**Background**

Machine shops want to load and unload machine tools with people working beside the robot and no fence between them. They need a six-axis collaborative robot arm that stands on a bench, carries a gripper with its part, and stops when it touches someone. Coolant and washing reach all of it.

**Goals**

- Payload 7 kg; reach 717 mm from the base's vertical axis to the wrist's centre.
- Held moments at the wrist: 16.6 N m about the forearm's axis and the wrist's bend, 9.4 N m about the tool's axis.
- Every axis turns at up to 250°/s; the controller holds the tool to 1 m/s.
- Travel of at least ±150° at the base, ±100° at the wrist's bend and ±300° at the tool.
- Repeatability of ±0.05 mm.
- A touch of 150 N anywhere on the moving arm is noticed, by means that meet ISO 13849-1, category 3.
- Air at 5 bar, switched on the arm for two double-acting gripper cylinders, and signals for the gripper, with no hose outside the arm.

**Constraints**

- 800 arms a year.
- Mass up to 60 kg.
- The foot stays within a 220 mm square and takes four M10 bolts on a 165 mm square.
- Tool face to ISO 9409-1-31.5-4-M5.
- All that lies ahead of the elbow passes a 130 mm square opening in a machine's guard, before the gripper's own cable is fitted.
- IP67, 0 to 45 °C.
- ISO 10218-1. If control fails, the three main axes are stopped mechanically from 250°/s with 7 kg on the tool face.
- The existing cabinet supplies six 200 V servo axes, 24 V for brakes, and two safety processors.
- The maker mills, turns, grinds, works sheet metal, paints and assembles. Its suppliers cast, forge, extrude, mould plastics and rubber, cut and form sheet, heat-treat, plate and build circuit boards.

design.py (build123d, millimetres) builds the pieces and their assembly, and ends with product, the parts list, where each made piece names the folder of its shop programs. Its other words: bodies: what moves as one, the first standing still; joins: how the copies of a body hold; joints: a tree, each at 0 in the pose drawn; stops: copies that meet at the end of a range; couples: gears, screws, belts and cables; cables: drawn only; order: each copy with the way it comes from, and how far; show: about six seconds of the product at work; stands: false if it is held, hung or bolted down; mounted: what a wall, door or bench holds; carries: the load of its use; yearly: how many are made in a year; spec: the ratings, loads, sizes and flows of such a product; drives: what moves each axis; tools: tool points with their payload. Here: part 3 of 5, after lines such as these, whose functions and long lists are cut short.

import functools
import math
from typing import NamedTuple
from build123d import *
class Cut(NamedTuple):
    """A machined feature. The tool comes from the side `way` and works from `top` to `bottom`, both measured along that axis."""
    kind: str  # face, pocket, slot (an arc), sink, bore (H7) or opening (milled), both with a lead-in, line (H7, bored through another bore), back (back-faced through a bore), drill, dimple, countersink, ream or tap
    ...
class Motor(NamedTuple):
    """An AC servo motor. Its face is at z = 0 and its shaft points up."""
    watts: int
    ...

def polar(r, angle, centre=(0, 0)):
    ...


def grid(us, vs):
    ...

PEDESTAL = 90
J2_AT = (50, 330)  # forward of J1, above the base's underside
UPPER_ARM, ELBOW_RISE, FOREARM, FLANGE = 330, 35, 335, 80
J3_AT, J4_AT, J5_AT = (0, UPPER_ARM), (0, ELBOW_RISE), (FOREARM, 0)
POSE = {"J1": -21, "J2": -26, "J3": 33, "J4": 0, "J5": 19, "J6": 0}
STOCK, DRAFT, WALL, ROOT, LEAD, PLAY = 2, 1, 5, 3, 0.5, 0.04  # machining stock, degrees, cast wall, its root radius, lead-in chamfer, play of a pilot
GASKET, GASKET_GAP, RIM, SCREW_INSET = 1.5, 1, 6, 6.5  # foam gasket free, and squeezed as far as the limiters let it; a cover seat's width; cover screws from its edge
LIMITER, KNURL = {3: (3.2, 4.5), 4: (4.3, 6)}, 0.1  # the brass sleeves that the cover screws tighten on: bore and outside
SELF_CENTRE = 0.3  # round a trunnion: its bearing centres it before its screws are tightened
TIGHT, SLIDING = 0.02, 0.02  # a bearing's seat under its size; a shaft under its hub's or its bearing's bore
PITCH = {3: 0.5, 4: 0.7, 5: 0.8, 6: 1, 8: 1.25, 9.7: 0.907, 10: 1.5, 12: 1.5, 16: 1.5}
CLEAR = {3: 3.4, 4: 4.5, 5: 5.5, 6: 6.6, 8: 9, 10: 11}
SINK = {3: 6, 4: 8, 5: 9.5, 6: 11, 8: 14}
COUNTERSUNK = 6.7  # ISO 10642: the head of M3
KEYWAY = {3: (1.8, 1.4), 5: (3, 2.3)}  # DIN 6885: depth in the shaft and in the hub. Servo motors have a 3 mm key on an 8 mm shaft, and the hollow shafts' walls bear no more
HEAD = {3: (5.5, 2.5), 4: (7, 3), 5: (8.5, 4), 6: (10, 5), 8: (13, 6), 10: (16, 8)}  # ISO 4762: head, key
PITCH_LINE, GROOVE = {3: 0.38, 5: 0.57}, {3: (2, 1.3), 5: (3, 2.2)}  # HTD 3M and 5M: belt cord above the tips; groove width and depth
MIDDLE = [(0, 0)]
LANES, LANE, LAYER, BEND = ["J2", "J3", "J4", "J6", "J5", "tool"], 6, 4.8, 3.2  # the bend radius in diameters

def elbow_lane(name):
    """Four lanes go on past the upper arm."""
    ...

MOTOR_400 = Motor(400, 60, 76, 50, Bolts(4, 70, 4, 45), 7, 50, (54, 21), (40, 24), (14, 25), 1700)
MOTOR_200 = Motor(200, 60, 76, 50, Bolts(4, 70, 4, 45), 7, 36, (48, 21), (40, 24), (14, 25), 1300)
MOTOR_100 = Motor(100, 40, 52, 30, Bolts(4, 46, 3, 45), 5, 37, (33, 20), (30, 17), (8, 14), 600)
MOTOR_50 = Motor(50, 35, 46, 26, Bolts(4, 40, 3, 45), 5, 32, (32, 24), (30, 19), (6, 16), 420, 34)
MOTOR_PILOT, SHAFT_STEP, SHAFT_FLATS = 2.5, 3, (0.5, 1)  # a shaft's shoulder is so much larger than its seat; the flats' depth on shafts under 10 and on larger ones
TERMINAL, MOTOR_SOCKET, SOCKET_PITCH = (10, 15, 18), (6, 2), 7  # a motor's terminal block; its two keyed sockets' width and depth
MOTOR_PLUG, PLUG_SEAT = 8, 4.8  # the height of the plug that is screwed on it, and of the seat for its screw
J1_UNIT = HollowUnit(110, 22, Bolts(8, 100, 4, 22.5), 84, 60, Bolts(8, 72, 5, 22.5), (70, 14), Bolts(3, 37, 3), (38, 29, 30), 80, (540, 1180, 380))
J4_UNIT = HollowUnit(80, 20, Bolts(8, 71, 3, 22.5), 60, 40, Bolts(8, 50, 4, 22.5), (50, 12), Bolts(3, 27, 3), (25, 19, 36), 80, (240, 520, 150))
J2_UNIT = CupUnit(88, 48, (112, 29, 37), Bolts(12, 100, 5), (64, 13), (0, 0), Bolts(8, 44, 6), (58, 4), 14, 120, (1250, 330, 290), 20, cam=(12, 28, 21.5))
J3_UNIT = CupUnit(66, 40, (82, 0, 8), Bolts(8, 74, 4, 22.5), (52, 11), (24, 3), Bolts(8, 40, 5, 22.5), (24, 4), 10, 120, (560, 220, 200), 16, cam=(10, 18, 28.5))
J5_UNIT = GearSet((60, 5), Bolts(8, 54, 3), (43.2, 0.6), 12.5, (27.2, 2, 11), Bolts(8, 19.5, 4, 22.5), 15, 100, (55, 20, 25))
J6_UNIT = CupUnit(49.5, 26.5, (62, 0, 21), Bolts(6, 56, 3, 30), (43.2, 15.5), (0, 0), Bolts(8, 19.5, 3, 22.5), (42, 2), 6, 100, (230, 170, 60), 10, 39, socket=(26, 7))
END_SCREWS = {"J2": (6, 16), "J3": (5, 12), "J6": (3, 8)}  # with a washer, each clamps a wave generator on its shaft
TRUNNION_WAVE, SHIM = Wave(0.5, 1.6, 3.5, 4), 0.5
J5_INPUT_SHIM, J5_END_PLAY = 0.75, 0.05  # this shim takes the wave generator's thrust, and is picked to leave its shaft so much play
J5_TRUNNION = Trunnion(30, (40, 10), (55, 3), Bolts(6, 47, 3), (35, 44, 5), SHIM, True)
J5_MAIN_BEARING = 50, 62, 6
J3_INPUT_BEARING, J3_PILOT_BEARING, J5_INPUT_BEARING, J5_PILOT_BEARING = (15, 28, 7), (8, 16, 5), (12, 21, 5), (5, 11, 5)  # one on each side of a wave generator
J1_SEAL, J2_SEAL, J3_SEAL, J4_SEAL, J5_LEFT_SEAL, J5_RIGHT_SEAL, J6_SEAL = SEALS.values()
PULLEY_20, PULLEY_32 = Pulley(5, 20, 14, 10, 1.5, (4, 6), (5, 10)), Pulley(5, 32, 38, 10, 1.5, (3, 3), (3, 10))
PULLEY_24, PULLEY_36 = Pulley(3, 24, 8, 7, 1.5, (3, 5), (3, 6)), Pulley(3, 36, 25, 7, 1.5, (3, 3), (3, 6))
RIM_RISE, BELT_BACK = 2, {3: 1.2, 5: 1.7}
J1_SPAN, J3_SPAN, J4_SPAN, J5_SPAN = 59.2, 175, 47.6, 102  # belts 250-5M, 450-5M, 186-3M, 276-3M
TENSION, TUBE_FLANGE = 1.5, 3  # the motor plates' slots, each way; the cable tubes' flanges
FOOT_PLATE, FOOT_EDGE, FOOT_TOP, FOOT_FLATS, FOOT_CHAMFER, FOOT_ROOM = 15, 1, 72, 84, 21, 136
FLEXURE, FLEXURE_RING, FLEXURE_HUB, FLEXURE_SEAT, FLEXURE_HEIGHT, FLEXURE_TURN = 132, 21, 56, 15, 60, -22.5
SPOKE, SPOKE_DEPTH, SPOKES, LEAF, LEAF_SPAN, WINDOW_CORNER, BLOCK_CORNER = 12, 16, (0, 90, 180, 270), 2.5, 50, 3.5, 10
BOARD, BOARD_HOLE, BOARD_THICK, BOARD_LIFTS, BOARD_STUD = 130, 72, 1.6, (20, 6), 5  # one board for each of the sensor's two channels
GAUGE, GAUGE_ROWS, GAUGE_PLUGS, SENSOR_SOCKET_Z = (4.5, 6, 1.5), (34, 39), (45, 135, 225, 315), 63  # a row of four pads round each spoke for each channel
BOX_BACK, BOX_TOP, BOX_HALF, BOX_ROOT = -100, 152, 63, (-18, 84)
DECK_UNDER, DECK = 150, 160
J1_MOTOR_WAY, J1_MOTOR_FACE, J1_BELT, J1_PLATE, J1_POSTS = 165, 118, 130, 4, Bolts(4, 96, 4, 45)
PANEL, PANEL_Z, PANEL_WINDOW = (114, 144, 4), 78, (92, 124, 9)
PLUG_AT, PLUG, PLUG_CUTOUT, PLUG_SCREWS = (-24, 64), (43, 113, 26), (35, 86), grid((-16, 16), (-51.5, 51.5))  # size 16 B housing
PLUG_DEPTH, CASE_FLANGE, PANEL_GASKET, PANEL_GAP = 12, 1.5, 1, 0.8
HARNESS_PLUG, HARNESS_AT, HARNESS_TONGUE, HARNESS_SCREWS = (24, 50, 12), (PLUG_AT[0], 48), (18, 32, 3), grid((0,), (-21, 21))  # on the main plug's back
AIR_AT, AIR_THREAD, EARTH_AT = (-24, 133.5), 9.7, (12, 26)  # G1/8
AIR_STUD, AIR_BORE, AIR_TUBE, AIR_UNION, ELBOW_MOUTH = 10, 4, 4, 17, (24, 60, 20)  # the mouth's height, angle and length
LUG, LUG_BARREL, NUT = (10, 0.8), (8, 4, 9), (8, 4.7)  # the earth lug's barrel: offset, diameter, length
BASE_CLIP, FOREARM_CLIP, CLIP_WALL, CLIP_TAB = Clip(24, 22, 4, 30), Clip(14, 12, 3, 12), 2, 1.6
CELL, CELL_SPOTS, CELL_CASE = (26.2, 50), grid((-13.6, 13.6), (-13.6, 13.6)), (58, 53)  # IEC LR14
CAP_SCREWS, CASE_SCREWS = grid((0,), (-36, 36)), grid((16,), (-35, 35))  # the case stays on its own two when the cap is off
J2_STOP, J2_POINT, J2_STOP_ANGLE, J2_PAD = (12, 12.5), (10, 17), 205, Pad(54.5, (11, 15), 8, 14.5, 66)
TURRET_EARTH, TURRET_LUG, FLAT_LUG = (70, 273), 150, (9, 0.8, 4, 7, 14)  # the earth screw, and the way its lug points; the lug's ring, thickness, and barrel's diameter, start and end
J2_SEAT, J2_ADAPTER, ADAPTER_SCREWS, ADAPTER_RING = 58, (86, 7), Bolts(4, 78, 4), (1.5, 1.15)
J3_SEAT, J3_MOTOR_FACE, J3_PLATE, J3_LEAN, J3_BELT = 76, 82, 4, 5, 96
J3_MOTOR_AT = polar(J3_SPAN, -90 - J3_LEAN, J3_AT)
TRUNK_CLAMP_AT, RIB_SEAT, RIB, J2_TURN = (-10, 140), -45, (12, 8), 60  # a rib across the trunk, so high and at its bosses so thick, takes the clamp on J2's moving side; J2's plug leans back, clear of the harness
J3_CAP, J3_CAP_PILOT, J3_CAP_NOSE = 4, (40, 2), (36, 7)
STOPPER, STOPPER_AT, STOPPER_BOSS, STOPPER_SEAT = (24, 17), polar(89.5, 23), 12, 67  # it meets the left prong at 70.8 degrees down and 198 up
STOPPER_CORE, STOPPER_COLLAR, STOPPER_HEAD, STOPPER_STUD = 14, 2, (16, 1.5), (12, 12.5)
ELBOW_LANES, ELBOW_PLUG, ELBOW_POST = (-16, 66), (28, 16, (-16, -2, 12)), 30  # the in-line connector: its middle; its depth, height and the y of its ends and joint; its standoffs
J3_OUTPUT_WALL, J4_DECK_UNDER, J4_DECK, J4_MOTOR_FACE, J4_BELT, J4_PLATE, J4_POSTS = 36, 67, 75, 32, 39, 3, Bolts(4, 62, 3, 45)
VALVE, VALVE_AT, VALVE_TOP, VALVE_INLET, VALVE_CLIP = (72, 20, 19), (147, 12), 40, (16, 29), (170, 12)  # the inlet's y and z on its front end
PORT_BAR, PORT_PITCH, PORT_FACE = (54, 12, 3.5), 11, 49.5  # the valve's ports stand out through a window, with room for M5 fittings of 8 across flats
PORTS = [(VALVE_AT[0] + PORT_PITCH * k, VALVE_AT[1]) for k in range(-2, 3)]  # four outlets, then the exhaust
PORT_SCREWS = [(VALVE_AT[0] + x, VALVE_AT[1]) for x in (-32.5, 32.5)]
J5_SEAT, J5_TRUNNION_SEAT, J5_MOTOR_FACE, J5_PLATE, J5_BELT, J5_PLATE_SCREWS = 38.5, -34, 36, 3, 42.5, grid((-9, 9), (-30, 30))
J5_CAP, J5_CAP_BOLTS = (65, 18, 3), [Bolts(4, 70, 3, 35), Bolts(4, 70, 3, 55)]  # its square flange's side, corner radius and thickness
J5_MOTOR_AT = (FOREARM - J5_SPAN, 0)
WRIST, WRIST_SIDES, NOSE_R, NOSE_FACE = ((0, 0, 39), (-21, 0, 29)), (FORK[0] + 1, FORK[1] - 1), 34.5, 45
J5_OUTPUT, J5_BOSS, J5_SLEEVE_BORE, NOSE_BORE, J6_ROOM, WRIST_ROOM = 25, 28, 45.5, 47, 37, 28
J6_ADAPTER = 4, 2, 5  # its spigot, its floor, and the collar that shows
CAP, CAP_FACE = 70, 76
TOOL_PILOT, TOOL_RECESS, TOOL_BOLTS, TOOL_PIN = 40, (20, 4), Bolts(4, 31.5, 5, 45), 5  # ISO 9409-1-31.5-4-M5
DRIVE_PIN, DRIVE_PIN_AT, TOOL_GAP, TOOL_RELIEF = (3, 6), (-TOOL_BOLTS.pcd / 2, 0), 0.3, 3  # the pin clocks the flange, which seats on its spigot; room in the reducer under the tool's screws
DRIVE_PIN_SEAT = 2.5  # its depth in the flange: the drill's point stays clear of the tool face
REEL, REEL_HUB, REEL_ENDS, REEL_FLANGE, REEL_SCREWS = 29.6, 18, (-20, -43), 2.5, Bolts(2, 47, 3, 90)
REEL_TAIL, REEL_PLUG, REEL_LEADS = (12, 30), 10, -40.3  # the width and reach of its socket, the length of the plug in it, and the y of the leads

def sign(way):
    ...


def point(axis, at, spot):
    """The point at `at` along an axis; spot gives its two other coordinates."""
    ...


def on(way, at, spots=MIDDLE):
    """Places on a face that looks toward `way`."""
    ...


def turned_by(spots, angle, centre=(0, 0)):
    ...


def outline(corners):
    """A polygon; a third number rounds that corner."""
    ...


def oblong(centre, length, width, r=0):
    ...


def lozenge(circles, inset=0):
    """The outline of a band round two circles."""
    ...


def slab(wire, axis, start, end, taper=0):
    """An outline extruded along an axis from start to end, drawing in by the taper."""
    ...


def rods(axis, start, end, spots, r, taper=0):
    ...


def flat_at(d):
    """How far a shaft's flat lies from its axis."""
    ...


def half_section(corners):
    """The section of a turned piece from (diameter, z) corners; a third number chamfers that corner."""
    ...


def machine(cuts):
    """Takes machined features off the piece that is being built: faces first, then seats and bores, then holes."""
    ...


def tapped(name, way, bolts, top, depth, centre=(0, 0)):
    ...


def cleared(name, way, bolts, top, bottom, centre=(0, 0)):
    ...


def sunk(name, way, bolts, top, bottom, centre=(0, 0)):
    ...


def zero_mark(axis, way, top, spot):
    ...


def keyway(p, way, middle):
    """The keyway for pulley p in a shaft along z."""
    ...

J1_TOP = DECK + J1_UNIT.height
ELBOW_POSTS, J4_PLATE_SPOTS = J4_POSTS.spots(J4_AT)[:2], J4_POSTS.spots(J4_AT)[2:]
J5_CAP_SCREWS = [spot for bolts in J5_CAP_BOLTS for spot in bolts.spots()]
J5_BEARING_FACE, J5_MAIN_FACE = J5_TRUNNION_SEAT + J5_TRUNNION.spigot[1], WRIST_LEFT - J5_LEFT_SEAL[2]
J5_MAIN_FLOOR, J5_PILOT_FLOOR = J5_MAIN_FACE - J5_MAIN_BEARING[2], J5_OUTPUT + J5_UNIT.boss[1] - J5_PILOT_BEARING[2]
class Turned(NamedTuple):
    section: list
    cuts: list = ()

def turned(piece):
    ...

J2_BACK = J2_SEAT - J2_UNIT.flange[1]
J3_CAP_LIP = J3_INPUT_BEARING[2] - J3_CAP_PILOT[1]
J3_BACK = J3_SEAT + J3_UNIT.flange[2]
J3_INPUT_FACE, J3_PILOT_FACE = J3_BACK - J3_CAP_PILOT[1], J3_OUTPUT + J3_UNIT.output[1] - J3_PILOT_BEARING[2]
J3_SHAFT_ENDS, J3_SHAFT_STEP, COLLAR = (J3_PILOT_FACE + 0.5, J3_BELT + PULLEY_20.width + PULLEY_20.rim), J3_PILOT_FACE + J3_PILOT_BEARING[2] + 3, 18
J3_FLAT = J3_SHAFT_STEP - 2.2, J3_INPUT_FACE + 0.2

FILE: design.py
J3_INPUT_SHAFT = Turned(
    [(0, J3_SHAFT_ENDS[0]), (J3_PILOT_BEARING[0] - SLIDING, J3_SHAFT_ENDS[0], LEAD), (J3_PILOT_BEARING[0] - SLIDING, J3_SHAFT_STEP), (J3_UNIT.shaft - SLIDING, J3_SHAFT_STEP, 0.3),
     (J3_UNIT.shaft - SLIDING, J3_INPUT_FACE + 0.5), (J3_INPUT_BEARING[0] + 0.01, J3_INPUT_FACE + 0.5, LEAD), (J3_INPUT_BEARING[0] + 0.01, J3_BACK + J3_CAP_LIP), (COLLAR, J3_BACK + J3_CAP_LIP, 0.3),
     (COLLAR, J3_BELT, 0.3), (PULLEY_20.bore - SLIDING, J3_BELT), (PULLEY_20.bore - SLIDING, J3_SHAFT_ENDS[1], LEAD), (0, J3_SHAFT_ENDS[1])],
    [Cut("pocket", "flat for the wave generator", "+X", [(0, sum(J3_FLAT) / 2)], J3_UNIT.shaft / 2 + 0.5, flat_at(J3_UNIT.shaft), (20, J3_FLAT[1] - J3_FLAT[0], 3.5)),
     keyway(PULLEY_20, "-Y", (J3_BELT + J3_SHAFT_ENDS[1]) / 2), Cut("tap", "end screw", "-Z", MIDDLE, J3_SHAFT_ENDS[0], J3_SHAFT_ENDS[0] + END_SCREWS["J3"][1], END_SCREWS["J3"][0])])


def make_j3_input_shaft():
    return turned(J3_INPUT_SHAFT)


# J5's left side; z is the forearm's y. The sleeve carries the wrist's main bearing and seal, and is clamped to the cap with the circular spline between them.
J5_SPLINE_TOP = J5_OUTPUT + J5_UNIT.length
J5_SPLINE_SEAT, J5_CAP_TOP, J5_SLEEVE = J5_SPLINE_TOP - J5_UNIT.spline[1], J5_SEAT + J5_CAP[2], J5_LEFT_SEAL[0] - PLAY
J5_INPUT_FACE, J5_SLEEVE_END, J5_SHOULDER = J5_CAP_TOP - J5_INPUT_BEARING[2], J5_SPLINE_SEAT + 3, J5_MAIN_BEARING[0] + 3.5
J5_BEARING_SLEEVE = Turned(
    [(J5_SLEEVE_BORE, J5_MAIN_FLOOR, 0.3), (J5_MAIN_BEARING[0] - SLIDING, J5_MAIN_FLOOR, LEAD), (J5_MAIN_BEARING[0] - SLIDING, J5_MAIN_FACE), (J5_SHOULDER, J5_MAIN_FACE), (J5_SHOULDER, J5_MAIN_FACE + 0.3),
     (J5_SLEEVE, J5_MAIN_FACE + 0.3, LEAD), (J5_SLEEVE, J5_SLEEVE_END), (J5_UNIT.spline[0], J5_SLEEVE_END, 0.3), (J5_UNIT.spline[0], J5_SPLINE_SEAT), (J5_SLEEVE_BORE, J5_SPLINE_SEAT, 0.3)],
    [tapped("spline screws", "+Z", J5_UNIT.bolts, J5_SPLINE_SEAT, J5_SPLINE_SEAT - J5_MAIN_FACE + 0.5)])


def make_j5_bearing_sleeve():
    return turned(J5_BEARING_SLEEVE)


J5_CAP_BLANK, J5_CAP_LIP = 78, (J5_INPUT_BEARING[1] - 2.5, J5_INPUT_BEARING[1] + 7, J5_CAP_TOP + 0.7)  # the lip's bore, outside and top
J5_CAP_RIM = J5_LEFT_SEAL[0] - SELF_CENTRE  # the circular spline centres the cap
J5_BEARING_CAP = Turned(
    [(J5_INPUT_BEARING[1], J5_SPLINE_TOP, 0.3), (J5_UNIT.spline[0], J5_SPLINE_TOP), (J5_UNIT.spline[0], J5_SLEEVE_END + 0.3, 0.3), (J5_CAP_RIM, J5_SLEEVE_END + 0.3, 0.3), (J5_CAP_RIM, J5_SEAT),
     (J5_CAP_BLANK, J5_SEAT), (J5_CAP_BLANK, J5_CAP_TOP), (J5_CAP_LIP[1], J5_CAP_TOP), (J5_CAP_LIP[1], J5_CAP_LIP[2], 0.3), (J5_CAP_LIP[0], J5_CAP_LIP[2]), (J5_CAP_LIP[0], J5_CAP_TOP), (J5_INPUT_BEARING[1], J5_CAP_TOP)],
    [cleared("spline screws", "-Z", J5_UNIT.bolts, J5_SPLINE_TOP, J5_CAP_TOP + 0.5), Cut("drill", "flange screws", "-Z", J5_CAP_SCREWS, J5_SEAT, J5_CAP_TOP + 0.5, CLEAR[3])])


def make_j5_bearing_cap():
    with BuildPart() as cap:
        add(turned(J5_BEARING_CAP))
        add(slab(oblong((0, 0), J5_CAP[0], J5_CAP[0], J5_CAP[1]), "Z", J5_SPLINE_SEAT, J5_BELT), mode=Mode.INTERSECT)
    return cap.part


J5_BOSS_TOP, J5_SHAFT_END = J5_OUTPUT + J5_UNIT.boss[1], J5_BELT + PULLEY_24.width + PULLEY_24.rim
J5_SHIM_SEAT, J5_NECK = J5_BOSS_TOP + J5_INPUT_SHIM + J5_END_PLAY, J5_PILOT_BEARING[0] + 2
J5_INPUT_SHAFT = Turned(  # the wave generator's H7 bore is pressed on against the collar; the tip slides in the pilot bearing, behind a shim
    [(0, J5_PILOT_FLOOR), (J5_PILOT_BEARING[0] - SLIDING, J5_PILOT_FLOOR, LEAD), (J5_PILOT_BEARING[0] - SLIDING, J5_SHIM_SEAT), (J5_NECK, J5_SHIM_SEAT), (J5_NECK, J5_SPLINE_SEAT - 1),
     (COLLAR, J5_SPLINE_SEAT - 1), (COLLAR, J5_SPLINE_SEAT), (J5_UNIT.shaft + 0.04, J5_SPLINE_SEAT), (J5_UNIT.shaft + 0.04, J5_INPUT_FACE, 0.3), (J5_INPUT_BEARING[0] + 0.01, J5_INPUT_FACE),
     (J5_INPUT_BEARING[0] + 0.01, J5_BELT, 0.3), (PULLEY_24.bore - SLIDING, J5_BELT), (PULLEY_24.bore - SLIDING, J5_SHAFT_END, LEAD), (0, J5_SHAFT_END)],
    [keyway(PULLEY_24, "-Y", (J5_BELT + J5_SHAFT_END) / 2)])


def make_j5_input_shaft():
    return turned(J5_INPUT_SHAFT)


def cable_tube(unit, length):
    outside, flange = unit.shaft[1] - 1, unit.tube_bolts.pcd + 9
    return Turned([(outside - 3, TUBE_FLANGE, 1), (outside - 3, -length, 0.6), (outside, -length, 0.3), (outside, 0), (flange, 0, 0.3), (flange, TUBE_FLANGE, 0.3)],
                  [cleared("flange screws", "+Z", unit.tube_bolts, TUBE_FLANGE, -1)])


J1_NECK, J4_NECK = J1_TOP + J1_UNIT.neck[1], J4_DECK + J4_UNIT.height + J4_UNIT.neck[1]
J1_CABLE_TUBE, J4_CABLE_TUBE = cable_tube(J1_UNIT, J1_NECK - J1_MOTOR_FACE + 1), cable_tube(J4_UNIT, J4_NECK - J4_MOTOR_FACE + 1)


def make_j1_cable_tube():
    return turned(J1_CABLE_TUBE)


def make_j4_cable_tube():
    return turned(J4_CABLE_TUBE)


def pulley_blank(p):
    rim = round(p.outside + 2 * RIM_RISE)
    return Turned([(p.bore, -p.rim, 0.3), (rim, -p.rim), (rim, 0), (p.outside, 0), (p.outside, p.width, 0.3), (p.bore, p.width, 0.3)],
                  [Cut("tap", "set screw", "+X", [(0, p.width / 2)], p.outside / 2, p.bore / 2 - 1, p.set_screw[0])])


def groove_centre(p):
    width, depth = GROOVE[p.pitch]
    return p.outside / 2 - depth + width / 2


def keyway_top(p):
    return p.bore / 2 + KEYWAY[p.key[0]][1]


def pulley(p):
    with BuildPart() as wheel:
        revolve(half_section(pulley_blank(p).section))
        with BuildSketch():
            with PolarLocations(groove_centre(p) + 2, p.teeth):
                SlotCenterToCenter(4, GROOVE[p.pitch][0])
        extrude(amount=p.width, mode=Mode.SUBTRACT)
        with BuildSketch(Plane.XY.offset(-p.rim)):
            Rectangle(p.key[0], keyway_top(p), align=(Align.CENTER, Align.MIN))
        extrude(amount=p.rim + p.width, mode=Mode.SUBTRACT)
        machine(pulley_blank(p).cuts)
    return wheel.part


def make_pulley_20():
    return pulley(PULLEY_20)


def make_pulley_24():
    return pulley(PULLEY_24)


def make_pulley_32():
    return pulley(PULLEY_32)


def make_pulley_36():
    return pulley(PULLEY_36)


J6_MOTOR_FACE, J6_BACK, COLLAR_FACE = NOSE_FACE - J6_ADAPTER[0], NOSE_FACE + J6_ADAPTER[1], NOSE_FACE + J6_ADAPTER[2]
J6_MOTOR_ADAPTER = Turned(  # z is measured from the wrist centre; its collar is the end of the green nose
    [(MOTOR_50.pilot, J6_MOTOR_FACE, LEAD), (NOSE_BORE - PLAY, J6_MOTOR_FACE, LEAD), (NOSE_BORE - PLAY, NOSE_FACE), (2 * NOSE_R, NOSE_FACE, LEAD), (2 * NOSE_R, COLLAR_FACE, 0.3), (J6_UNIT.flange[0], COLLAR_FACE, LEAD),
     (J6_UNIT.flange[0], J6_BACK), (MOTOR_50.pilot, J6_BACK, LEAD)],
    [tapped("motor screws", "-Z", MOTOR_50.bolts, J6_MOTOR_FACE, J6_BACK - J6_MOTOR_FACE + 1), cleared("reducer screws", "-Z", J6_UNIT.bolts, NOSE_FACE, J6_BACK + 1)])

def make_j6_motor_adapter():
    return turned(J6_MOTOR_ADAPTER)


J6_OUTPUT, CAP_FLOOR, CAP_SEAT, CAP_STEP = J6_BACK + J6_UNIT.length, J6_BACK + J6_UNIT.flange[2], CAP_FACE - 3.5, CAP_FACE - J6_SEAL[2]
WRIST_CAP = Turned(  # z is measured from the wrist centre
    [(J6_UNIT.flange[0], COLLAR_FACE + 0.3, LEAD), (CAP, COLLAR_FACE + 0.3, 0.3), (CAP, CAP_FACE, 1.5), (J6_SEAL[1], CAP_FACE, LEAD), (J6_SEAL[1], CAP_STEP), (J6_UNIT.body + 0.1, CAP_STEP),
     (J6_UNIT.body + 0.1, CAP_FLOOR, 0.3), (J6_UNIT.flange[0], CAP_FLOOR)],
    [sunk("screw seats", "+Z", J6_UNIT.bolts, CAP_FACE, CAP_SEAT), cleared("screws", "+Z", J6_UNIT.bolts, CAP_SEAT, CAP_FLOOR - 0.2),
     zero_mark("J6", "+Z", CAP_FACE, (J6_UNIT.bolts.pcd / 2, 0))])  # the flange's pin hole lines up with it


def make_wrist_cap():
    return turned(WRIST_CAP)


TOOL_THICK, (TOOL_SPIGOT, TOOL_SEAT) = FLANGE - J6_OUTPUT, J6_UNIT.socket
TOOL_FLANGE = Turned(  # ISO 9409-1-31.5-4-M5. Its face has only the standard's holes: its own screws go into its spigot from inside the reducer
    [(0, -TOOL_SEAT), (TOOL_SPIGOT - PLAY, -TOOL_SEAT, LEAD), (TOOL_SPIGOT - PLAY, TOOL_GAP), (TOOL_PILOT - 0.02, TOOL_GAP, LEAD), (TOOL_PILOT - 0.02, TOOL_THICK, LEAD), (TOOL_RECESS[0], TOOL_THICK, LEAD),
     (TOOL_RECESS[0], TOOL_THICK - TOOL_RECESS[1]), (0, TOOL_THICK - TOOL_RECESS[1])],
    [tapped("tool screws", "+Z", TOOL_BOLTS, TOOL_THICK, TOOL_THICK), Cut("ream", "tool pin", "+Z", [(TOOL_BOLTS.pcd / 2, 0)], TOOL_THICK, 0, TOOL_PIN),
     tapped("output screws", "-Z", J6_UNIT.output_bolts, -TOOL_SEAT, 5.5), Cut("ream", "drive pin", "-Z", [DRIVE_PIN_AT], TOOL_GAP, TOOL_GAP + DRIVE_PIN_SEAT, DRIVE_PIN[0])])


def make_tool_flange():
    return turned(TOOL_FLANGE)


# ---- Bought parts
def ring(bore, outside, low, high):
    return [(bore, low), (outside, low), (outside, high), (bore, high)]


def flat(d, low, high):
    """What a flat takes off a shaft, on its +x side."""
    return Cut("face", "flat", "+Z", [(flat_at(d) + 2, 0)], high, low, (4, d))


@functools.cache
def cap_screw(m, length):
    head, key = HEAD[m]
    with BuildPart() as screw:
        revolve(half_section([(0, -length), (m, -length, 0.1 * m), (m, 0), (head, 0), (head, m, 0.1 * m), (0, m)]))
        with BuildSketch(Plane.XY.offset(m)):
            RegularPolygon(key / 2, 6, major_radius=False)
        extrude(amount=-0.55 * m, mode=Mode.SUBTRACT)
    return screw.part


def anchor_bolt():  # drawn down to the bench's face; in a steel bench it is an M10 x 30 and goes 15 further
    return cap_screw(10, FOOT_PLATE)


@functools.cache
def countersunk_screw(m, length):
    with BuildPart() as screw:
        revolve(half_section([(0, -length), (m, -length, 0.1 * m), (m, (m - COUNTERSUNK) / 2), (COUNTERSUNK, 0), (0, 0)]))
        with BuildSketch():
            RegularPolygon(m / 3, 6, major_radius=False)
        extrude(amount=-0.44 * m, mode=Mode.SUBTRACT)
    return screw.part


@functools.cache
def set_screw(m, length):
    with BuildPart() as screw:
        revolve(half_section([(0, -length), (m, -length, 0.12 * m), (m, 0), (0, 0)]))
        with BuildSketch():
            RegularPolygon(m / 4, 6, major_radius=False)
        extrude(amount=-m / 2, mode=Mode.SUBTRACT)
    return screw.part


@functools.cache
def plain_ring(bore, outside, thickness):
    return turned(Turned(ring(bore, outside, 0, thickness)))


def dowel(d, length):
    return turned(Turned([(0, 0), (d + 0.01, 0, 0.1 * d), (d + 0.01, length, 0.1 * d), (0, length)]))


def parallel_key(p):
    """In the frame of its pulley."""
    seat = keyway(p, "+Y", (p.width - p.rim) / 2)
    return slab(oblong(*seat.spots, *seat.size), "Y", seat.bottom, seat.bottom + p.key[0])


def limiter(m, seat):
    return plain_ring(*LIMITER[m], seat + GASKET_GAP)


def wave_washer(wave, bore, outside):
    """As fitted on a shoulder; its crests press 0.1 into the bearing's inner ring."""
    rise, count = wave.fitted + 0.1 - wave.strip, 8 * wave.waves
    inner, outer = (Edge.make_spline([(*polar(d / 2, 360 * k / count), rise * math.sin(math.pi * wave.waves * k / count) ** 2) for k in range(count)], periodic=True) for d in (bore, outside))
    with BuildPart() as washer:
        add(Solid.extrude(Face.make_surface_from_curves(inner, outer), (0, 0, wave.strip)))
    return washer.part


def trunnion_washer(t):
    return wave_washer(TRUNNION_WAVE, t.bearing[0] + 0.4, t.spigot[0] - 0.6)


def with_socket(corners, key):
    """A turned part with a hexagon socket in its top."""
    with BuildPart() as screw:
        revolve(half_section(corners))
        with BuildSketch(Plane.XY.offset(max(corner[1] for corner in corners))):
            RegularPolygon(key / 2, 6, major_radius=False)
        extrude(amount=-0.6 * key, mode=Mode.SUBTRACT)
    return screw.part


def stop_screw():
    (m, thread), (d, length) = J2_STOP, J2_POINT
    return with_socket([(0, -thread - length), (d, -thread - length, LEAD), (d, -thread), (m, -thread, 0.9), (m, 0), (1.5 * m, 0), (1.5 * m, 8, 1), (0, 8)], 8)


def stopper_pin():
    (m, stud), (head, thick), collar, top = STOPPER_STUD, STOPPER_HEAD, STOPPER[0] - 2, STOPPER_COLLAR + STOPPER[1]
    return with_socket([(0, -stud), (m, -stud, 1), (m, 0), (collar, 0), (collar, STOPPER_COLLAR), (STOPPER_CORE, STOPPER_COLLAR), (STOPPER_CORE, top - thick), (head, top - thick), (head, top), (0, top)], 8)


def stopper_sleeve():
    """Cast on its pin, between collar and head."""
    (head, thick), top = STOPPER_HEAD, STOPPER[1]
    return turned(Turned([(STOPPER_CORE, 0), (STOPPER[0], 0), (*STOPPER, 1.5), (head, top), (head, top - thick), (STOPPER_CORE, top - thick)]))


def buffer(sizes, thread):
    (d, height), (m, stud) = sizes, thread
    return turned(Turned([(0, -stud), (m, -stud, 0.1 * m), (m, 0), (d, 0), (d, height, 1), (0, height)]))


def cable_clip(clip):
    """Its tab lies under z = 0 with the screw at the origin; the bundle runs along x."""
    centre, width = (-clip.offset, clip.standoff - clip.drop), 3 * clip.m
    with BuildPart() as piece:
        with BuildSketch():
            with Locations((0, (width / 2 - clip.offset) / 2)):
                Rectangle(width, clip.offset + width / 2)
            Circle(CLEAR[clip.m] / 2, mode=Mode.SUBTRACT)
        extrude(amount=-CLIP_TAB)
        add(rods("X", -width / 2, width / 2, [centre], clip.bundle / 2 + CLIP_WALL - 0.1))
        add(rods("X", -width, width, [centre], clip.bundle / 2), mode=Mode.SUBTRACT)
    return piece.part


def earth_lug():
    (d, thick), (offset, barrel, length) = LUG, LUG_BARREL
    with BuildPart() as lug:
        with BuildSketch():
            Circle(d / 2)
            with Locations((offset / 2, 0)):
                Rectangle(offset, barrel - 1)
            Circle(CLEAR[5] / 2, mode=Mode.SUBTRACT)
        extrude(amount=thick)
        add(rods("Z", 0, length, [(offset, 0)], barrel / 2))
    return lug.part


def flat_lug():
    d, thick, barrel, start, end = FLAT_LUG
    with BuildPart() as lug:
        with BuildSketch():
            Circle(d / 2)
            Rectangle(end - 1, barrel - 1, align=(Align.MIN, Align.CENTER))
            Circle(CLEAR[4] / 2, mode=Mode.SUBTRACT)
        extrude(amount=thick)
        add(rods("X", start, end, [(0, barrel / 2 + 0.1)], barrel / 2))
    return lug.part


def earth_nut():
    with BuildPart() as nut:
        with BuildSketch():
            RegularPolygon(NUT[0] / 2, 6, major_radius=False, rotation=30)
            Circle(5 / 2, mode=Mode.SUBTRACT)
        extrude(amount=NUT[1])
    return nut.part


def o_ring(bore, cord):
    with BuildPart() as seal:
        Torus((bore + cord) / 2, cord / 2)
    return seal.part


@functools.cache
def bearing_ring(sizes, outer):
    bore, outside, width = sizes
    race, lip, middle = bore + 0.32 * (outside - bore), outside - (outside - bore) / 3, width / 2
    track = [(0, middle + width / 4), (-(outside - bore) / 8, middle), (0, middle - width / 4)]  # the balls' track
    if outer:
        return turned(Turned([(outside, 0), (outside, width), (lip, width), (lip, width - 0.3), (race + 0.1, width - 0.3), *[(race + 0.1 + d, z) for d, z in track], (race + 0.1, 0.3), (lip, 0.3), (lip, 0)]))
    return turned(Turned([(bore, 0), (bore, width), (race, width), *[(race + d, z) for d, z in track], (race, 0)]))


def lip_seal(sizes):
    shaft, outside, width = sizes[0], sizes[1] + 0.2, sizes[2]  # its rubber skin is larger than its seat
    return turned(Turned([(outside, 0), (outside, width), (shaft + 2, width), (shaft - 0.4, 0.35 * width), (shaft + 1.6, 0.2 * width), (shaft + 3.6, width - 1.2), (outside - 2.4, width - 1.2), (outside - 2.4, 0)]))


def belt(motor_pulley, driven, span):
    with BuildPart() as band:
        with BuildSketch():
            for grow, mode in ((BELT_BACK[driven.pitch], Mode.ADD), (0, Mode.SUBTRACT)):
                add(Face(lozenge(((0, 0, motor_pulley.outside / 2), (span, 0, driven.outside / 2)), -grow)), mode=mode)
        extrude(amount=driven.width - 1)
    return band.part


@functools.cache
def standoff(m, length, stud):
    """Its stud points down from z = 0."""
    with BuildPart() as post:
        with BuildSketch():
            RegularPolygon(HEAD[m][0] / 2, 6, major_radius=False)
        extrude(amount=length)
        Cylinder(m / 2, stud, align=(Align.CENTER, Align.CENTER, Align.MAX))
        with Locations((0, 0, length)):
            Hole(m / 2, min(length - 0.5, 10))
    return post.part


def motor_end(motor):
    return -motor.stator - motor.brake[1] - motor.encoder[1]


def terminal_face(motor):
    """The middle of the terminal block's face, which looks along +x."""
    return (motor.barrel - 1 if motor.barrel else motor.square) / 2, 0, -motor.stator - TERMINAL[2] / 2


SOCKET_SPOTS, PLUG_SCREW_SPOT = grid((-SOCKET_PITCH / 2, SOCKET_PITCH / 2), (4,)), (0, -5)  # on that face: power and brake, then encoder; the plug's screw


def socket_outline(spot, play=0):
    """A square with one corner cut off, as its key."""
    a = MOTOR_SOCKET[0] / 2 - play
    return outline([(spot[0] + u, spot[1] + v) for u, v in ((-a, -a), (a, -a), (a, a - 1.5), (a - 1.5, a), (-a, a))])


def terminal_cuts(motor):
    x, _, z = terminal_face(motor)
    return [Cut("sink", "plug screws", "+X", turned_by([PLUG_SCREW_SPOT], 0, (0, z)), x, x - 8, 3)]


@functools.cache
def motor_stator(motor):
    with BuildPart() as stator:
        with BuildSketch():
            Rectangle(motor.square, motor.square)
            Circle(motor.corners / 2, mode=Mode.INTERSECT)
        extrude(amount=-motor.flange)
        with BuildSketch():
            Circle(motor.barrel / 2) if motor.barrel else RegularPolygon(motor.square / 2, 8, major_radius=False, rotation=22.5)
        extrude(amount=-motor.stator)
        revolve(half_section([(0, 0), (motor.pilot - PLAY, 0), (motor.pilot - PLAY, MOTOR_PILOT, 0.3), (0, MOTOR_PILOT)]))
        rear, gap = motor.shaft[0] + 0.1, motor.square / 2 + 0.6
        front = rear + SHAFT_STEP
        revolve(half_section([(0, 5), (front, 5), (front, -motor.flange), (gap, -motor.flange), (gap, 3 - motor.stator), (rear, 3 - motor.stator), (rear, -motor.stator), (0, -motor.stator)]), mode=Mode.SUBTRACT)
        machine([cleared("flange screws", "+Z", motor.bolts, 0, -motor.flange)])
    return stator.part


def motor_rotor(motor, shoulder, cuts):
    (d, length), core, front, back = motor.shaft, motor.square / 2, -motor.flange - 0.2, 3.2 - motor.stator
    seat, neck, end = d - SLIDING, d - SLIDING + SHAFT_STEP, motor_end(motor) + 6
    return Turned([(0, length), (seat, length, LEAD), (seat, shoulder), (neck, shoulder), (neck, front), (core, front), (core, back), (seat, back), (seat, end), (0, end)], cuts)


def pulley_rotor(motor, p, belt):
    """Its pulley stops on the shoulder and is driven by a key."""
    return motor_rotor(motor, belt - p.rim, [keyway(p, "+Y", belt + (p.width - p.rim) / 2)])


def reducer_rotor(motor, shoulder, end_screw):
    """The wave generator is driven by a flat, and screwed against the shaft's end on J2 and against the shoulder on J6."""
    (d, length), (m, screw) = motor.shaft, end_screw
    return motor_rotor(motor, shoulder, [flat(d, shoulder, length), Cut("sink", "end screws", "+Z", MIDDLE, length, length - screw, m)])


@functools.cache
def motor_brake(motor):
    (d, length), (x, _, z) = motor.brake, terminal_face(motor)
    with BuildPart() as brake:
        with Locations((x, 0, z)):
            Box(*TERMINAL, align=(Align.MAX, Align.CENTER, Align.CENTER))
        revolve(half_section(ring(motor.shaft[0] + 0.4, d, -motor.stator - length, -motor.stator)))
        add([slab(socket_outline(spot), "X", x, x - MOTOR_SOCKET[1]) for spot in turned_by(SOCKET_SPOTS, 0, (0, z))], mode=Mode.SUBTRACT)
        machine(terminal_cuts(motor))
    return brake.part


@functools.cache
def motor_plug():
    """It stands on the terminal block's face. A straight one takes its two leads in its top, an angled one in its end; both clamp them."""
    with BuildPart() as plug:
        with BuildSketch():
            RectangleRounded(*TERMINAL[1:], 1.5)
        extrude(amount=MOTOR_PLUG)
        add([slab(socket_outline(spot, 0.05), "Z", 0, 0.1 - MOTOR_SOCKET[1]) for spot in SOCKET_SPOTS])
        machine([Cut("sink", "screw seat", "+Z", [PLUG_SCREW_SPOT], MOTOR_PLUG, PLUG_SEAT, SINK[3]), Cut("drill", "screw", "+Z", [PLUG_SCREW_SPOT], MOTOR_PLUG, -1, CLEAR[3])])
    return plug.part


REEL_FACE, REEL_SEAT = J5_TRUNNION_SEAT - J5_TRUNNION.flange[1], REEL_ENDS[1] + 3.2


def reel_hub():
    """The clock spring's hub, along -y from the wrist's centre. Its foot is the J6 motor's plug."""
    face, screw = -terminal_face(MOTOR_50)[0], [PLUG_SCREW_SPOT[::-1]]
    with BuildPart() as plug:
        add(slab(oblong((0, 0), TERMINAL[2], TERMINAL[1], 3), "Y", face, REEL_ENDS[0] + 0.5))
        add([Rot(0, 90, 0) * Rot(0, 0, -90) * slab(socket_outline(spot, 0.05), "X", -face, -face - MOTOR_SOCKET[1] + 0.1) for spot in SOCKET_SPOTS])
        add(rods("Y", REEL_ENDS[0] + 0.5, REEL_ENDS[1], MIDDLE, REEL_HUB / 2))
        machine([Cut("sink", "screw seat", "-Y", screw, REEL_ENDS[1], REEL_SEAT, SINK[3]), Cut("drill", "screw", "-Y", screw, REEL_ENDS[1], face + 1, CLEAR[3])])
    return plug.part


def reel_case():
    """The clock spring's case, with two ears and a socket that looks back along the forearm."""
    (inner, outer), (width, reach) = REEL_ENDS, REEL_TAIL
    with BuildPart() as case:
        add(rods("Y", inner, outer, MIDDLE, REEL / 2))
        add(slab(oblong((0, 0), 8, REEL_SCREWS.pcd + 8, 4), "Y", REEL_FACE, REEL_FACE - REEL_FLANGE))
        add(slab(oblong((-reach / 2, 0), reach, width), "Y", REEL_FACE, outer))
        add([*rods("Y", inner, outer, MIDDLE, REEL_HUB / 2 + 0.3), *rods("Y", inner - 1, outer + 1, MIDDLE, REEL / 2 - 0.8)], mode=Mode.SUBTRACT)
        machine([cleared("screws", "-Y", REEL_SCREWS, outer, REEL_FACE + 1)])
    return case.part


def reel_plug():
    with BuildPart() as plug:
        add(slab(oblong((-REEL_TAIL[1] - REEL_PLUG / 2, 0), REEL_PLUG, REEL_TAIL[0] - 1, 1), "Y", REEL_FACE - 0.5, REEL_ENDS[1]))
    return plug.part


@functools.cache
def motor_encoder(motor):
    top, end, bore = -motor.stator - motor.brake[1], motor_end(motor), motor.shaft[0] + 0.4
    return turned(Turned([(0, end), (motor.encoder[0], end, 2), (motor.encoder[0], top), (bore, top), (bore, end + 5), (0, end + 5)]))


def cup_housing(unit, rear_cuts=()):
    """Circular spline and the output bearing's outer ring."""
    body, (flange, low, high), (opening, wall), front = unit.body - PLAY, unit.flange, unit.back, unit.length - 2
    bore, race = unit.output[0] + 0.2, unit.length - unit.output[1] / 2 - 1
    with BuildPart() as housing:
        revolve(half_section([(opening, 0), (body, 0, 0.3), (body, front, LEAD), (bore, front), (bore, race + 1.6), (bore + 3.2, race), (bore, race - 1.6), (bore, wall), (opening, wall)]))
        if flange > unit.body:
            revolve(half_section(ring(body - 1, flange - PLAY, low, high)))
        machine([cleared("flange screws", "+Z", unit.bolts, high, low), *rear_cuts])
    return housing.part


def cup_output(unit, front_cuts=()):
    """Flexspline and the output bearing's inner ring."""
    (d, thick), (spigot, rise), top, rim = unit.output, unit.spigot, unit.length, unit.back[1] + 0.5
    race, floor = top - thick / 2 - 1, top - thick
    middle = [(unit.hole, top + rise, 0.3), (spigot - PLAY, top + rise, 0.3), (spigot - PLAY, top)] if rise else [(unit.hole, top, 0.3)]
    edge = [(unit.face, top, 0.3), (unit.face, top - 2), (d, top - 2)] if unit.face else [(d, top, 0.3)]
    holes = [Cut("sink", "output screws", "+Z", unit.output_bolts.spots(), top, floor + 0.5, unit.output_bolts.m)]
    if unit.socket:
        middle = [(unit.hole, top - unit.socket[1]), (unit.socket[0], top - unit.socket[1]), (unit.socket[0], top, 0.3)]
        holes = [sunk("screw seats", "-Z", unit.output_bolts, floor, head_seat(unit)), cleared("screws", "-Z", unit.output_bolts, floor, top)]
    return Turned([*middle, *edge, (d, race + 1.6), (d + 3.2, race), (d, race - 1.6), (d, rim), (d - 2, rim), (d - 2, floor), (unit.hole, floor)], [*holes, *front_cuts])


def head_seat(unit):
    """Where the heads of screws bear that are sunk in the cup's floor."""
    return unit.length - unit.output[1] + unit.output_bolts.m + 0.2


def wave_span(unit):
    return unit.back[1] + 0.5, unit.cam[2] if unit.cam else unit.length - unit.output[1] - 0.5


def wave_generator(unit, between_bearings=False, shaft_end=None):
    """Its bore has a flat. Between bearings, its hub reaches out to their inner rings; beyond a shaft's end it has a web for the end screw."""
    low, high = wave_span(unit)
    with BuildPart() as plug:
        revolve(half_section(ring(0, unit.output[0] - 2.2, low, low + unit.cam[0] if unit.cam else high)))
        if unit.cam:
            revolve(half_section(ring(0, unit.cam[1], low, high)))
        if between_bearings:
            revolve(half_section(ring(0, COLLAR, J3_CAP_PILOT[1], low)))
        with BuildSketch():
            Circle(unit.shaft / 2)
            with Locations((flat_at(unit.shaft) + 0.01 + unit.shaft / 2, 0)):
                Rectangle(unit.shaft, unit.shaft, mode=Mode.SUBTRACT)
        extrude(amount=shaft_end or high, mode=Mode.SUBTRACT)
        if shaft_end:
            Hole(CLEAR[END_SCREWS["J2"][0]] / 2)
        if between_bearings:
            revolve(half_section(ring(J3_PILOT_BEARING[0], J3_PILOT_BEARING[0] + 2.5, high - 2, high + 0.5)))
    return plug.part


def set_spline(gears):
    (outside, width), top = gears.spline, gears.length
    return Turned(ring(gears.cup[0] + 0.2, outside - PLAY, top - width, top), [cleared("screws", "+Z", gears.bolts, top, top - width)])


def set_flexspline(gears):
    (cup, wall), (boss, thick, bore), top = gears.cup, gears.boss, gears.length - 0.5
    return Turned([(bore, 0), (boss, 0), (boss, thick - wall), (cup, thick - wall), (cup, top), (cup - 2 * wall, top), (cup - 2 * wall, thick), (bore, thick)], [cleared("screws", "+Z", gears.output_bolts, thick, 0)])


def set_wave_generator(gears):
    """Its hub is recessed for the input bearing."""
    cam, low, top, recess = gears.cup[0] - 2 * gears.cup[1] - 0.2, gears.length - gears.spline[1], gears.length - 0.5, J5_INPUT_BEARING[1] + 1
    return Turned([(gears.shaft, low), (cam, low), (cam, top), (recess, top), (recess, top - 0.8), (gears.shaft, top - 0.8)])


def hollow_inner_ring(unit):
    """Circular spline and the output bearing's inner ring."""
    d, top, race, bore, room = unit.inner, unit.height - 4, unit.height / 2, unit.shaft[0] + 0.2, unit.pilot + 1
    return Turned([(bore, -3), (unit.pilot - PLAY, -3, LEAD), (unit.pilot - PLAY, 0), (d, 0, 0.3), (d, race - 1.6), (d + 3.2, race), (d, race + 1.6), (d, top), (room, top), (room, 5), (bore, 5)],
                  [Cut("sink", "deck screws", "-Z", unit.inner_bolts.spots(), 0, 14, unit.inner_bolts.m)])


def hollow_output(unit):
    """Flexspline and the output bearing's outer ring."""
    d, top, race, (neck, rise), (shaft, bore, _) = unit.inner + 0.2, unit.height, unit.height / 2, unit.neck, unit.shaft
    return Turned([(d, 2), (unit.outside - PLAY, 2, 1), (unit.outside - PLAY, top, LEAD), (neck - PLAY, top), (neck - PLAY, top + rise, LEAD), (bore - 0.9, top + rise), (bore - 0.9, top + 4), (shaft + 0.2, top + 4),
                   (shaft + 0.2, top - 3), (unit.pilot - 1, top - 3), (unit.pilot - 1, 6), (unit.pilot + 0.8, 6), (unit.pilot + 0.8, top - 3.5), (d, top - 3.5), (d, race + 1.6), (d + 3.2, race), (d, race - 1.6)],
                  [Cut("sink", "tube screws", "+Z", unit.tube_bolts.spots(), top + rise, top + rise - 7, unit.tube_bolts.m),
                   sunk("screw seats", "-Z", unit.bolts, 2, 3 + unit.bolts.m), cleared("screws", "-Z", unit.bolts, 2, top)])


def hollow_shaft(unit, p):
    """The hollow input shaft with its wave generator, and a collar and a keyway for pulley p."""
    (d, bore, length), cam = unit.shaft, unit.pilot - 1.2
    shaft, collar, shoulder = d - SLIDING, d + SHAFT_STEP, p.width + p.rim - length
    return Turned([(bore, -length), (shaft, -length, LEAD), (shaft, shoulder), (collar, shoulder), (collar, shoulder + 2), (shaft, shoulder + 2), (shaft, 6), (cam, 6), (cam, unit.height - 5), (shaft, unit.height - 5),
                   (shaft, unit.height + 3.5), (bore, unit.height + 3.5)], [keyway(p, "-Y", (shoulder - length) / 2)])


def tapped_holes(cuts):
    """The threads of a bought unit, for product."""
    return [{"male": False, "d": cut.size, "pitch": PITCH[cut.size], "from": point(cut.way, cut.top, spot), "to": point(cut.way, cut.bottom, spot)}
            for cut in cuts if cut.kind == "sink" and cut.name.endswith("screws") for spot in cut.spots]


J2_REAR = [Cut("sink", "adapter screws", "-Z", ADAPTER_SCREWS.spots(), 0, 9, ADAPTER_SCREWS.m), Cut("sink", "O-ring seat", "-Z", MIDDLE, 0, ADAPTER_RING[1], J2_UNIT.back[0] + 4.2)]
J3_REAR = [Cut("sink", "cap pilot", "-Z", MIDDLE, 0, J3_CAP_PILOT[1], J3_CAP_PILOT[0])]
J6_FRONT = [Cut("sink", "pin hole", "+Z", [DRIVE_PIN_AT], J6_UNIT.length, J6_UNIT.length - DRIVE_PIN[1] / 2 - 1, DRIVE_PIN[0] + 0.02),
            Cut("sink", "reliefs", "+Z", TOOL_BOLTS.spots(), J6_UNIT.length, J6_UNIT.length - TOOL_RELIEF, CLEAR[TOOL_BOLTS.m])]
VALVE_CUTS = [Cut("sink", name, way, [(x - VALVE_AT[0], y - VALVE_AT[1]) for x, y in spots], face, face - 7 * sign(way), d) for way, face, name, spots, d in (
    ("+Z", 0, "fixing screws", PORT_SCREWS, 3), ("+Z", PORT_FACE - VALVE_TOP, "port screws", PORTS, 5), ("-Z", -VALVE[2], "clip screws", [VALVE_CLIP], FOREARM_CLIP.m))]
VALVE_CUTS.append(Cut("sink", "push-in inlet", "+X", [(VALVE_INLET[0] - VALVE_AT[1], VALVE_INLET[1] - VALVE_TOP)], VALVE[0] / 2, VALVE[0] / 2 - 7, AIR_TUBE))


def valve_block():
    with BuildPart() as block:
        Box(*VALVE, align=(Align.CENTER, Align.CENTER, Align.MAX))
        with BuildSketch():
            RectangleRounded(*PORT_BAR)
        extrude(amount=PORT_FACE - VALVE_TOP)
        machine(VALVE_CUTS)
    return block.part


def port_plug():
    with BuildPart() as plug:
        revolve(half_section([(0, -4), (5, -4, 0.4), (5, 0), (7, 0), (7, 2, 0.4), (0, 2)]))
        with BuildSketch(Plane.XY.offset(2)):
            RegularPolygon(1.25, 6, major_radius=False)
        extrude(amount=-3, mode=Mode.SUBTRACT)
    return plug.part


def silencer():
    """Its cap is of porous bronze."""
    return turned(Turned([(2.5, -4), (5, -4, 0.4), (5, 0), (7, 0), (7, 4, 1), (0, 4), (0, 2), (2.5, 2)]))


def round_socket(thread, length, collar, barrel, height):
    """A panel socket; its thread points down."""
    return turned(Turned([(0, -length), (thread, -length, 0.6), (thread, 0), (collar, 0), (collar, 4, 0.6), (barrel, 4), (barrel, height, 0.6), (barrel - 3, height), (barrel - 3, height - 4), (0, height - 4)]))


HARNESS_CUTS = [Cut("sink", "harness plug screws", "-Z", turned_by(HARNESS_SCREWS, 0, (0, PLUG_AT[1] - HARNESS_AT[1])), -PLUG_DEPTH, 8 - PLUG_DEPTH, 3)]


def harness_tongue(play=0):
    """One corner is cut off, as its key."""
    a, b = (size / 2 - play for size in HARNESS_TONGUE[:2])
    return slab(outline([(-a, -b), (a, -b), (a, b - 4), (a - 4, b), (-a, b)]), "Z", 0, play - HARNESS_TONGUE[2])


def harness_plug():
    width, length, height = HARNESS_PLUG
    with BuildPart() as plug:
        with BuildSketch():
            RectangleRounded(width, length, 2)
        extrude(amount=height)
        add(harness_tongue(0.1))
        machine([Cut("sink", "screw seats", "+Z", HARNESS_SCREWS, height, PLUG_SEAT, SINK[3]), Cut("drill", "screws", "+Z", HARNESS_SCREWS, height, -1, CLEAR[3])])
    return plug.part


def elbow_connector(plug):
    """One half of the in-line connector, in the elbow's frame: the socket with its mounting flange, or the plug. The air passes through both."""
    (x, z), (depth, height, (first, joint, last)), flange = ELBOW_LANES, ELBOW_PLUG, J4_MOTOR_FACE - ELBOW_POST
    air_in, air_out = ((x + elbow_lane("tool"), z + way * LAYER / 2) for way in (1, -1))
    with BuildPart() as half:
        if plug:
            add(slab(oblong((x, z), depth - 1, height - 1, 2), "Y", joint, last))
            add([*rods("Y", joint, joint + 5, [air_in], AIR_TUBE / 2), *rods("Y", joint + 2, last, [air_out], AIR_TUBE / 2), *rods("Z", air_out[1], air_in[1], [(air_in[0], joint + 3.5)], 1.4)], mode=Mode.SUBTRACT)
        else:
            add(slab(oblong((x, z), depth, height, 2), "Y", first, joint))
            add(slab(oblong(((first + joint) / 2, z), joint - first, height - 4), "X", x, flange))
            add(slab(oblong((0, ELBOW_POSTS[0][1] + 2), 2 * ELBOW_POSTS[0][0] + 8, 12, 3), "X", flange - 2, flange))
            add([*rods("X", flange - 3, flange + 1, ELBOW_POSTS, CLEAR[3] / 2), *rods("Y", first, joint, [air_in], AIR_TUBE / 2)], mode=Mode.SUBTRACT)
    return half.part


def main_plug():
    """Bulkhead housing with two locking levers, and a feed-through insert that takes the harness plug on its back."""
    width, length, height = PLUG
    with BuildPart() as plug:
        for way in (1, -1):
            lever = [(way * y, z) for y, z in ((21, 11), (29, 7), (46, 17), (62, 19), (62, 24), (44, 26), (42, 33), (36, 40), (30, 39), (34, 32), (33, 26), (23, 21))]
            add(slab(outline(lever), "X", -width / 2 - 2.5, width / 2 + 2.5))
        with BuildSketch(Plane.XY.offset(4)):
            Rectangle(width, 2 * 55)
        extrude(amount=45, mode=Mode.SUBTRACT)
        with BuildSketch():
            RectangleRounded(width, length, 4)
            with Locations(*PLUG_SCREWS):
                Circle(CLEAR[4] / 2, mode=Mode.SUBTRACT)
        extrude(amount=4)
        with BuildSketch():
            RectangleRounded(width, PLUG_CUTOUT[1] + 7, 4)
        extrude(amount=height)
        add(rods("X", -width / 2 - 4, width / 2 + 4, grid((-28, 28), (15,)), 7))
        add(rods("X", -width / 2 - 5.5, width / 2 + 5.5, grid((-28, 28), (15,)), 3))
        with BuildSketch(Plane.XY.offset(height)):
            RectangleRounded(*PLUG_CUTOUT, 2)
        extrude(amount=-5, mode=Mode.SUBTRACT)
        with BuildSketch():
            RectangleRounded(PLUG_CUTOUT[0] - 1, PLUG_CUTOUT[1] - 2, 2)
        extrude(amount=-PLUG_DEPTH)
        add(Pos(0, PLUG_AT[1] - HARNESS_AT[1], -PLUG_DEPTH) * Rot(180, 0, 0) * harness_tongue(), mode=Mode.SUBTRACT)
        machine(HARNESS_CUTS)
    return plug.part


def air_elbow():
    height, angle, length = ELBOW_MOUTH
    with BuildPart() as fitting:
        revolve(half_section([(0, -AIR_STUD), (AIR_THREAD, -AIR_STUD, 0.6), (AIR_THREAD, 0), (11, 0), (11, height), (0, height)]))
        with BuildSketch():
            RegularPolygon(6.5, 6, major_radius=False)
        extrude(amount=7)
        with Locations(Pos(0, 0, height) * Rot(angle, 0, 0)):
            Sphere(7.2)
            Cylinder(7, length, align=(Align.CENTER, Align.CENTER, Align.MIN))
            Cylinder(3, length, align=(Align.CENTER, Align.CENTER, Align.MIN), mode=Mode.SUBTRACT)
        add(rods("Z", -AIR_STUD, height + 1, MIDDLE, AIR_BORE / 2), mode=Mode.SUBTRACT)
    return fitting.part


def air_union():
    """It screws onto the elbow's stud behind the plate and takes the arm's tube."""
    with BuildPart() as union:
        with BuildSketch():
            RegularPolygon(6, 6, major_radius=False)
        extrude(amount=9)
        revolve(half_section([(0, 0), (10, 0), (10, AIR_UNION, 0.6), (0, AIR_UNION)]))
        machine([Cut("sink", "thread", "-Z", MIDDLE, 0, 7.5, AIR_THREAD), Cut("drill", "bore", "+Z", MIDDLE, AIR_UNION, 0, AIR_TUBE)])
    return union.part


def cell_case(cap):
    """A holder for four C cells, or its contact cap."""
    side, depth = CELL_CASE
    with BuildPart() as case:
        with BuildSketch():
            RectangleRounded(side, 2 * CAP_SCREWS[1][1] + 10, 10)
            with Locations(*CAP_SCREWS):
                Circle(CLEAR[3] / 2, mode=Mode.SUBTRACT)
            with Locations(*CASE_SCREWS):
                Circle((SINK[3] + 0.5 if cap else CLEAR[3]) / 2, mode=Mode.SUBTRACT)
        extrude(amount=CASE_FLANGE)
        if not cap:
            with BuildSketch():
                RectangleRounded(side, side, 10)
            extrude(amount=CASE_FLANGE - depth)
            with Locations(*on("+Z", CASE_FLANGE, CELL_SPOTS)):
                Hole(CELL[0] / 2 + 0.2, CELL[1])
    return case.part


def cell():
    return turned(Turned([(0, 0), (CELL[0], 0, 0.6), (CELL[0], CELL[1] - 1.5, 0.6), (7, CELL[1] - 1.5), (7, CELL[1]), (0, CELL[1])]))


def strain_gauge():
    with BuildPart() as gauge:
        Box(*GAUGE, align=(Align.CENTER, Align.CENTER, Align.MIN))
    return gauge.part


# ---- Where things stand
FLOOR = Location()
BASE = Pos(0, 0, PEDESTAL)
TURRET = BASE * Rot(0, 0, POSE["J1"])
ARM = TURRET * Pos(point("Y", 0, J2_AT)) * Rot(0, POSE["J2"], 0)
ELBOW = ARM * Pos(point("Y", 0, J3_AT)) * Rot(0, POSE["J3"], 0)
FORE = ELBOW * Pos(point("X", 0, J4_AT)) * Rot(POSE["J4"], 0, 0)
HAND = FORE * Pos(point("Y", 0, J5_AT)) * Rot(0, POSE["J5"], 0)
TOOL = HAND * Rot(POSE["J6"], 0, 0)
FRAMES = {"base": BASE, "turret": TURRET, "arm": ARM, "elbow": ELBOW, "forearm": FORE, "wrist": HAND, "flange": TOOL}
FLIP = Rot(0, 180, 0)


def all_at(frame, way, at, spots=MIDDLE):
    return [frame * place for place in on(way, at, spots)]


def at(frame, way, level, spot=(0, 0), turn=0):
    return all_at(frame, way, level, [spot])[0] * Rot(0, 0, turn)


def up(z):
    return Pos(0, 0, z)


def where(frame, *local):
    return (frame * Pos(*local)).position


def heading(frame, way):
    return where(frame, point(way, sign(way), (0, 0))) - frame.position


class Drive(NamedTuple):
    """A motor's place: z along its shaft, x toward the pulley that it drives."""
    body: str
    motor: Motor
    place: Location
    plug: float  # the way its plug faces
    span: float = 0
    belt: float = 0  # where the pulleys' teeth begin, above the motor's face
    pulleys: tuple = ()
    angled: bool = False  # its leads leave the plug toward the encoder

    def case(self):
        return self.place * Rot(0, 0, self.plug)

    def terminal(self):
        x, y, z = terminal_face(self.motor)
        return at(self.case(), "+X", x, (y, z))

    def motor_pulley(self):
        return self.place * up(self.belt)

    def driven_pulley(self):
        return self.place * Pos(self.span, 0, self.belt + self.pulleys[1].width) * FLIP

    def set_screw(self, k):
        pulley = self.pulleys[k]
        return at((self.motor_pulley(), self.driven_pulley())[k], "+X", (pulley.bore - SLIDING) / 2 + pulley.set_screw[1], (0, pulley.width / 2))

    def rotor(self):
        return pulley_rotor(self.motor, self.pulleys[0], self.belt)

    def input(self, z):
        """The driven shaft, with its +x toward the motor."""
        return self.place * Pos(self.span, 0, z) * Rot(0, 0, 180)


J2_MOTOR_FACE = J2_BACK - J2_ADAPTER[1]
D1 = Drive("base", MOTOR_400, at(BASE, "+Z", J1_MOTOR_FACE, polar(J1_SPAN, J1_MOTOR_WAY), J1_MOTOR_WAY - 180), 0, J1_SPAN, J1_BELT - J1_MOTOR_FACE, (PULLEY_20, PULLEY_32), True)
D2 = Drive("arm", MOTOR_400, at(ARM, "+Y", J2_MOTOR_FACE, turn=-J2_TURN), -90)
D3 = Drive("arm", MOTOR_200, at(ARM, "+Y", J3_MOTOR_FACE, J3_MOTOR_AT, J3_LEAN - 90), 180, J3_SPAN, J3_BELT - J3_MOTOR_FACE, (PULLEY_20, PULLEY_20))

D4 = Drive("elbow", MOTOR_100, at(ELBOW, "+X", J4_MOTOR_FACE, (0, ELBOW_RISE - J4_SPAN), 90), -90, J4_SPAN, J4_BELT - J4_MOTOR_FACE, (PULLEY_24, PULLEY_36), True)
D5 = Drive("forearm", MOTOR_100, at(FORE, "+Y", J5_MOTOR_FACE, J5_MOTOR_AT), 180, J5_SPAN, J5_BELT - J5_MOTOR_FACE, (PULLEY_24, PULLEY_24))
D6 = Drive("wrist", MOTOR_50, at(HAND, "+X", J6_MOTOR_FACE), 180)
DRIVES = {"J1": D1, "J2": D2, "J3": D3, "J4": D4, "J5": D5, "J6": D6}
UNITS = {"J1": J1_UNIT, "J2": J2_UNIT, "J3": J3_UNIT, "J4": J4_UNIT, "J5": J5_UNIT, "J6": J6_UNIT}
J1_FIXED, J1_TURNS = at(BASE, "+Z", DECK, turn=J1_MOTOR_WAY), at(TURRET, "+Z", DECK)
J2_FIXED, J2_TURNS = at(ARM, "+Y", J2_BACK, turn=-J2_TURN), at(TURRET, "+Y", J2_BACK, J2_AT)
J3_FIXED, J3_TURNS = at(ARM, "-Y", J3_BACK, J3_AT), at(ELBOW, "-Y", J3_BACK)
J4_FIXED, J4_TURNS = at(ELBOW, "+X", J4_DECK, J4_AT), at(FORE, "+X", J4_DECK)
J5_FIXED, J5_TURNS = at(FORE, "+Y", J5_OUTPUT, J5_AT), at(HAND, "+Y", J5_OUTPUT)
J6_FIXED, J6_TURNS = at(HAND, "+X", J6_BACK), at(TOOL, "+X", J6_BACK)
J3_SHAFT, J5_SHAFT, J5_LEFT = D3.input(-J3_MOTOR_FACE), D5.input(-J5_MOTOR_FACE), at(FORE, "+Y", 0, J5_AT)
ROTORS = {"J2": reducer_rotor(D2.motor, J2_ADAPTER[1] + wave_span(J2_UNIT)[0] - 0.5, END_SCREWS["J2"]),
          "J6": reducer_rotor(D6.motor, J6_BACK - J6_MOTOR_FACE + wave_span(J6_UNIT)[0], END_SCREWS["J6"])}
END_WASHERS = {"J2": J2_FIXED * up(wave_span(J2_UNIT)[1]), "J3": at(J3_SHAFT, "-Z", J3_PILOT_FACE), "J6": J6_FIXED * up(wave_span(J6_UNIT)[1])}
PANEL_FACE, SPOKE_TOP = BOX_BACK - PANEL_GAP - PANEL[2], FLEXURE_SEAT + FLEXURE_RING
BOARD_Z = SPOKE_TOP + BOARD_LIFTS[0], SPOKE_TOP + sum(BOARD_LIFTS) + BOARD_THICK
CROSS = up(FLEXURE_SEAT) * Rot(0, 0, FLEXURE_TURN)
SPOKE_FRAMES = [CROSS * Rot(0, 0, angle) * up(FLEXURE_RING - SPOKE_DEPTH / 2) for angle in SPOKES]  # x along the spoke's middle
GAUGE_FACES = ("+Z", SPOKE_DEPTH / 2), ("+Y", SPOKE / 2), ("-Y", -SPOKE / 2), ("-Z", -SPOKE_DEPTH / 2)
GAUGES = [at(spoke, way, level, (r, 0)) for way, level in GAUGE_FACES for spoke in SPOKE_FRAMES for r in GAUGE_ROWS]
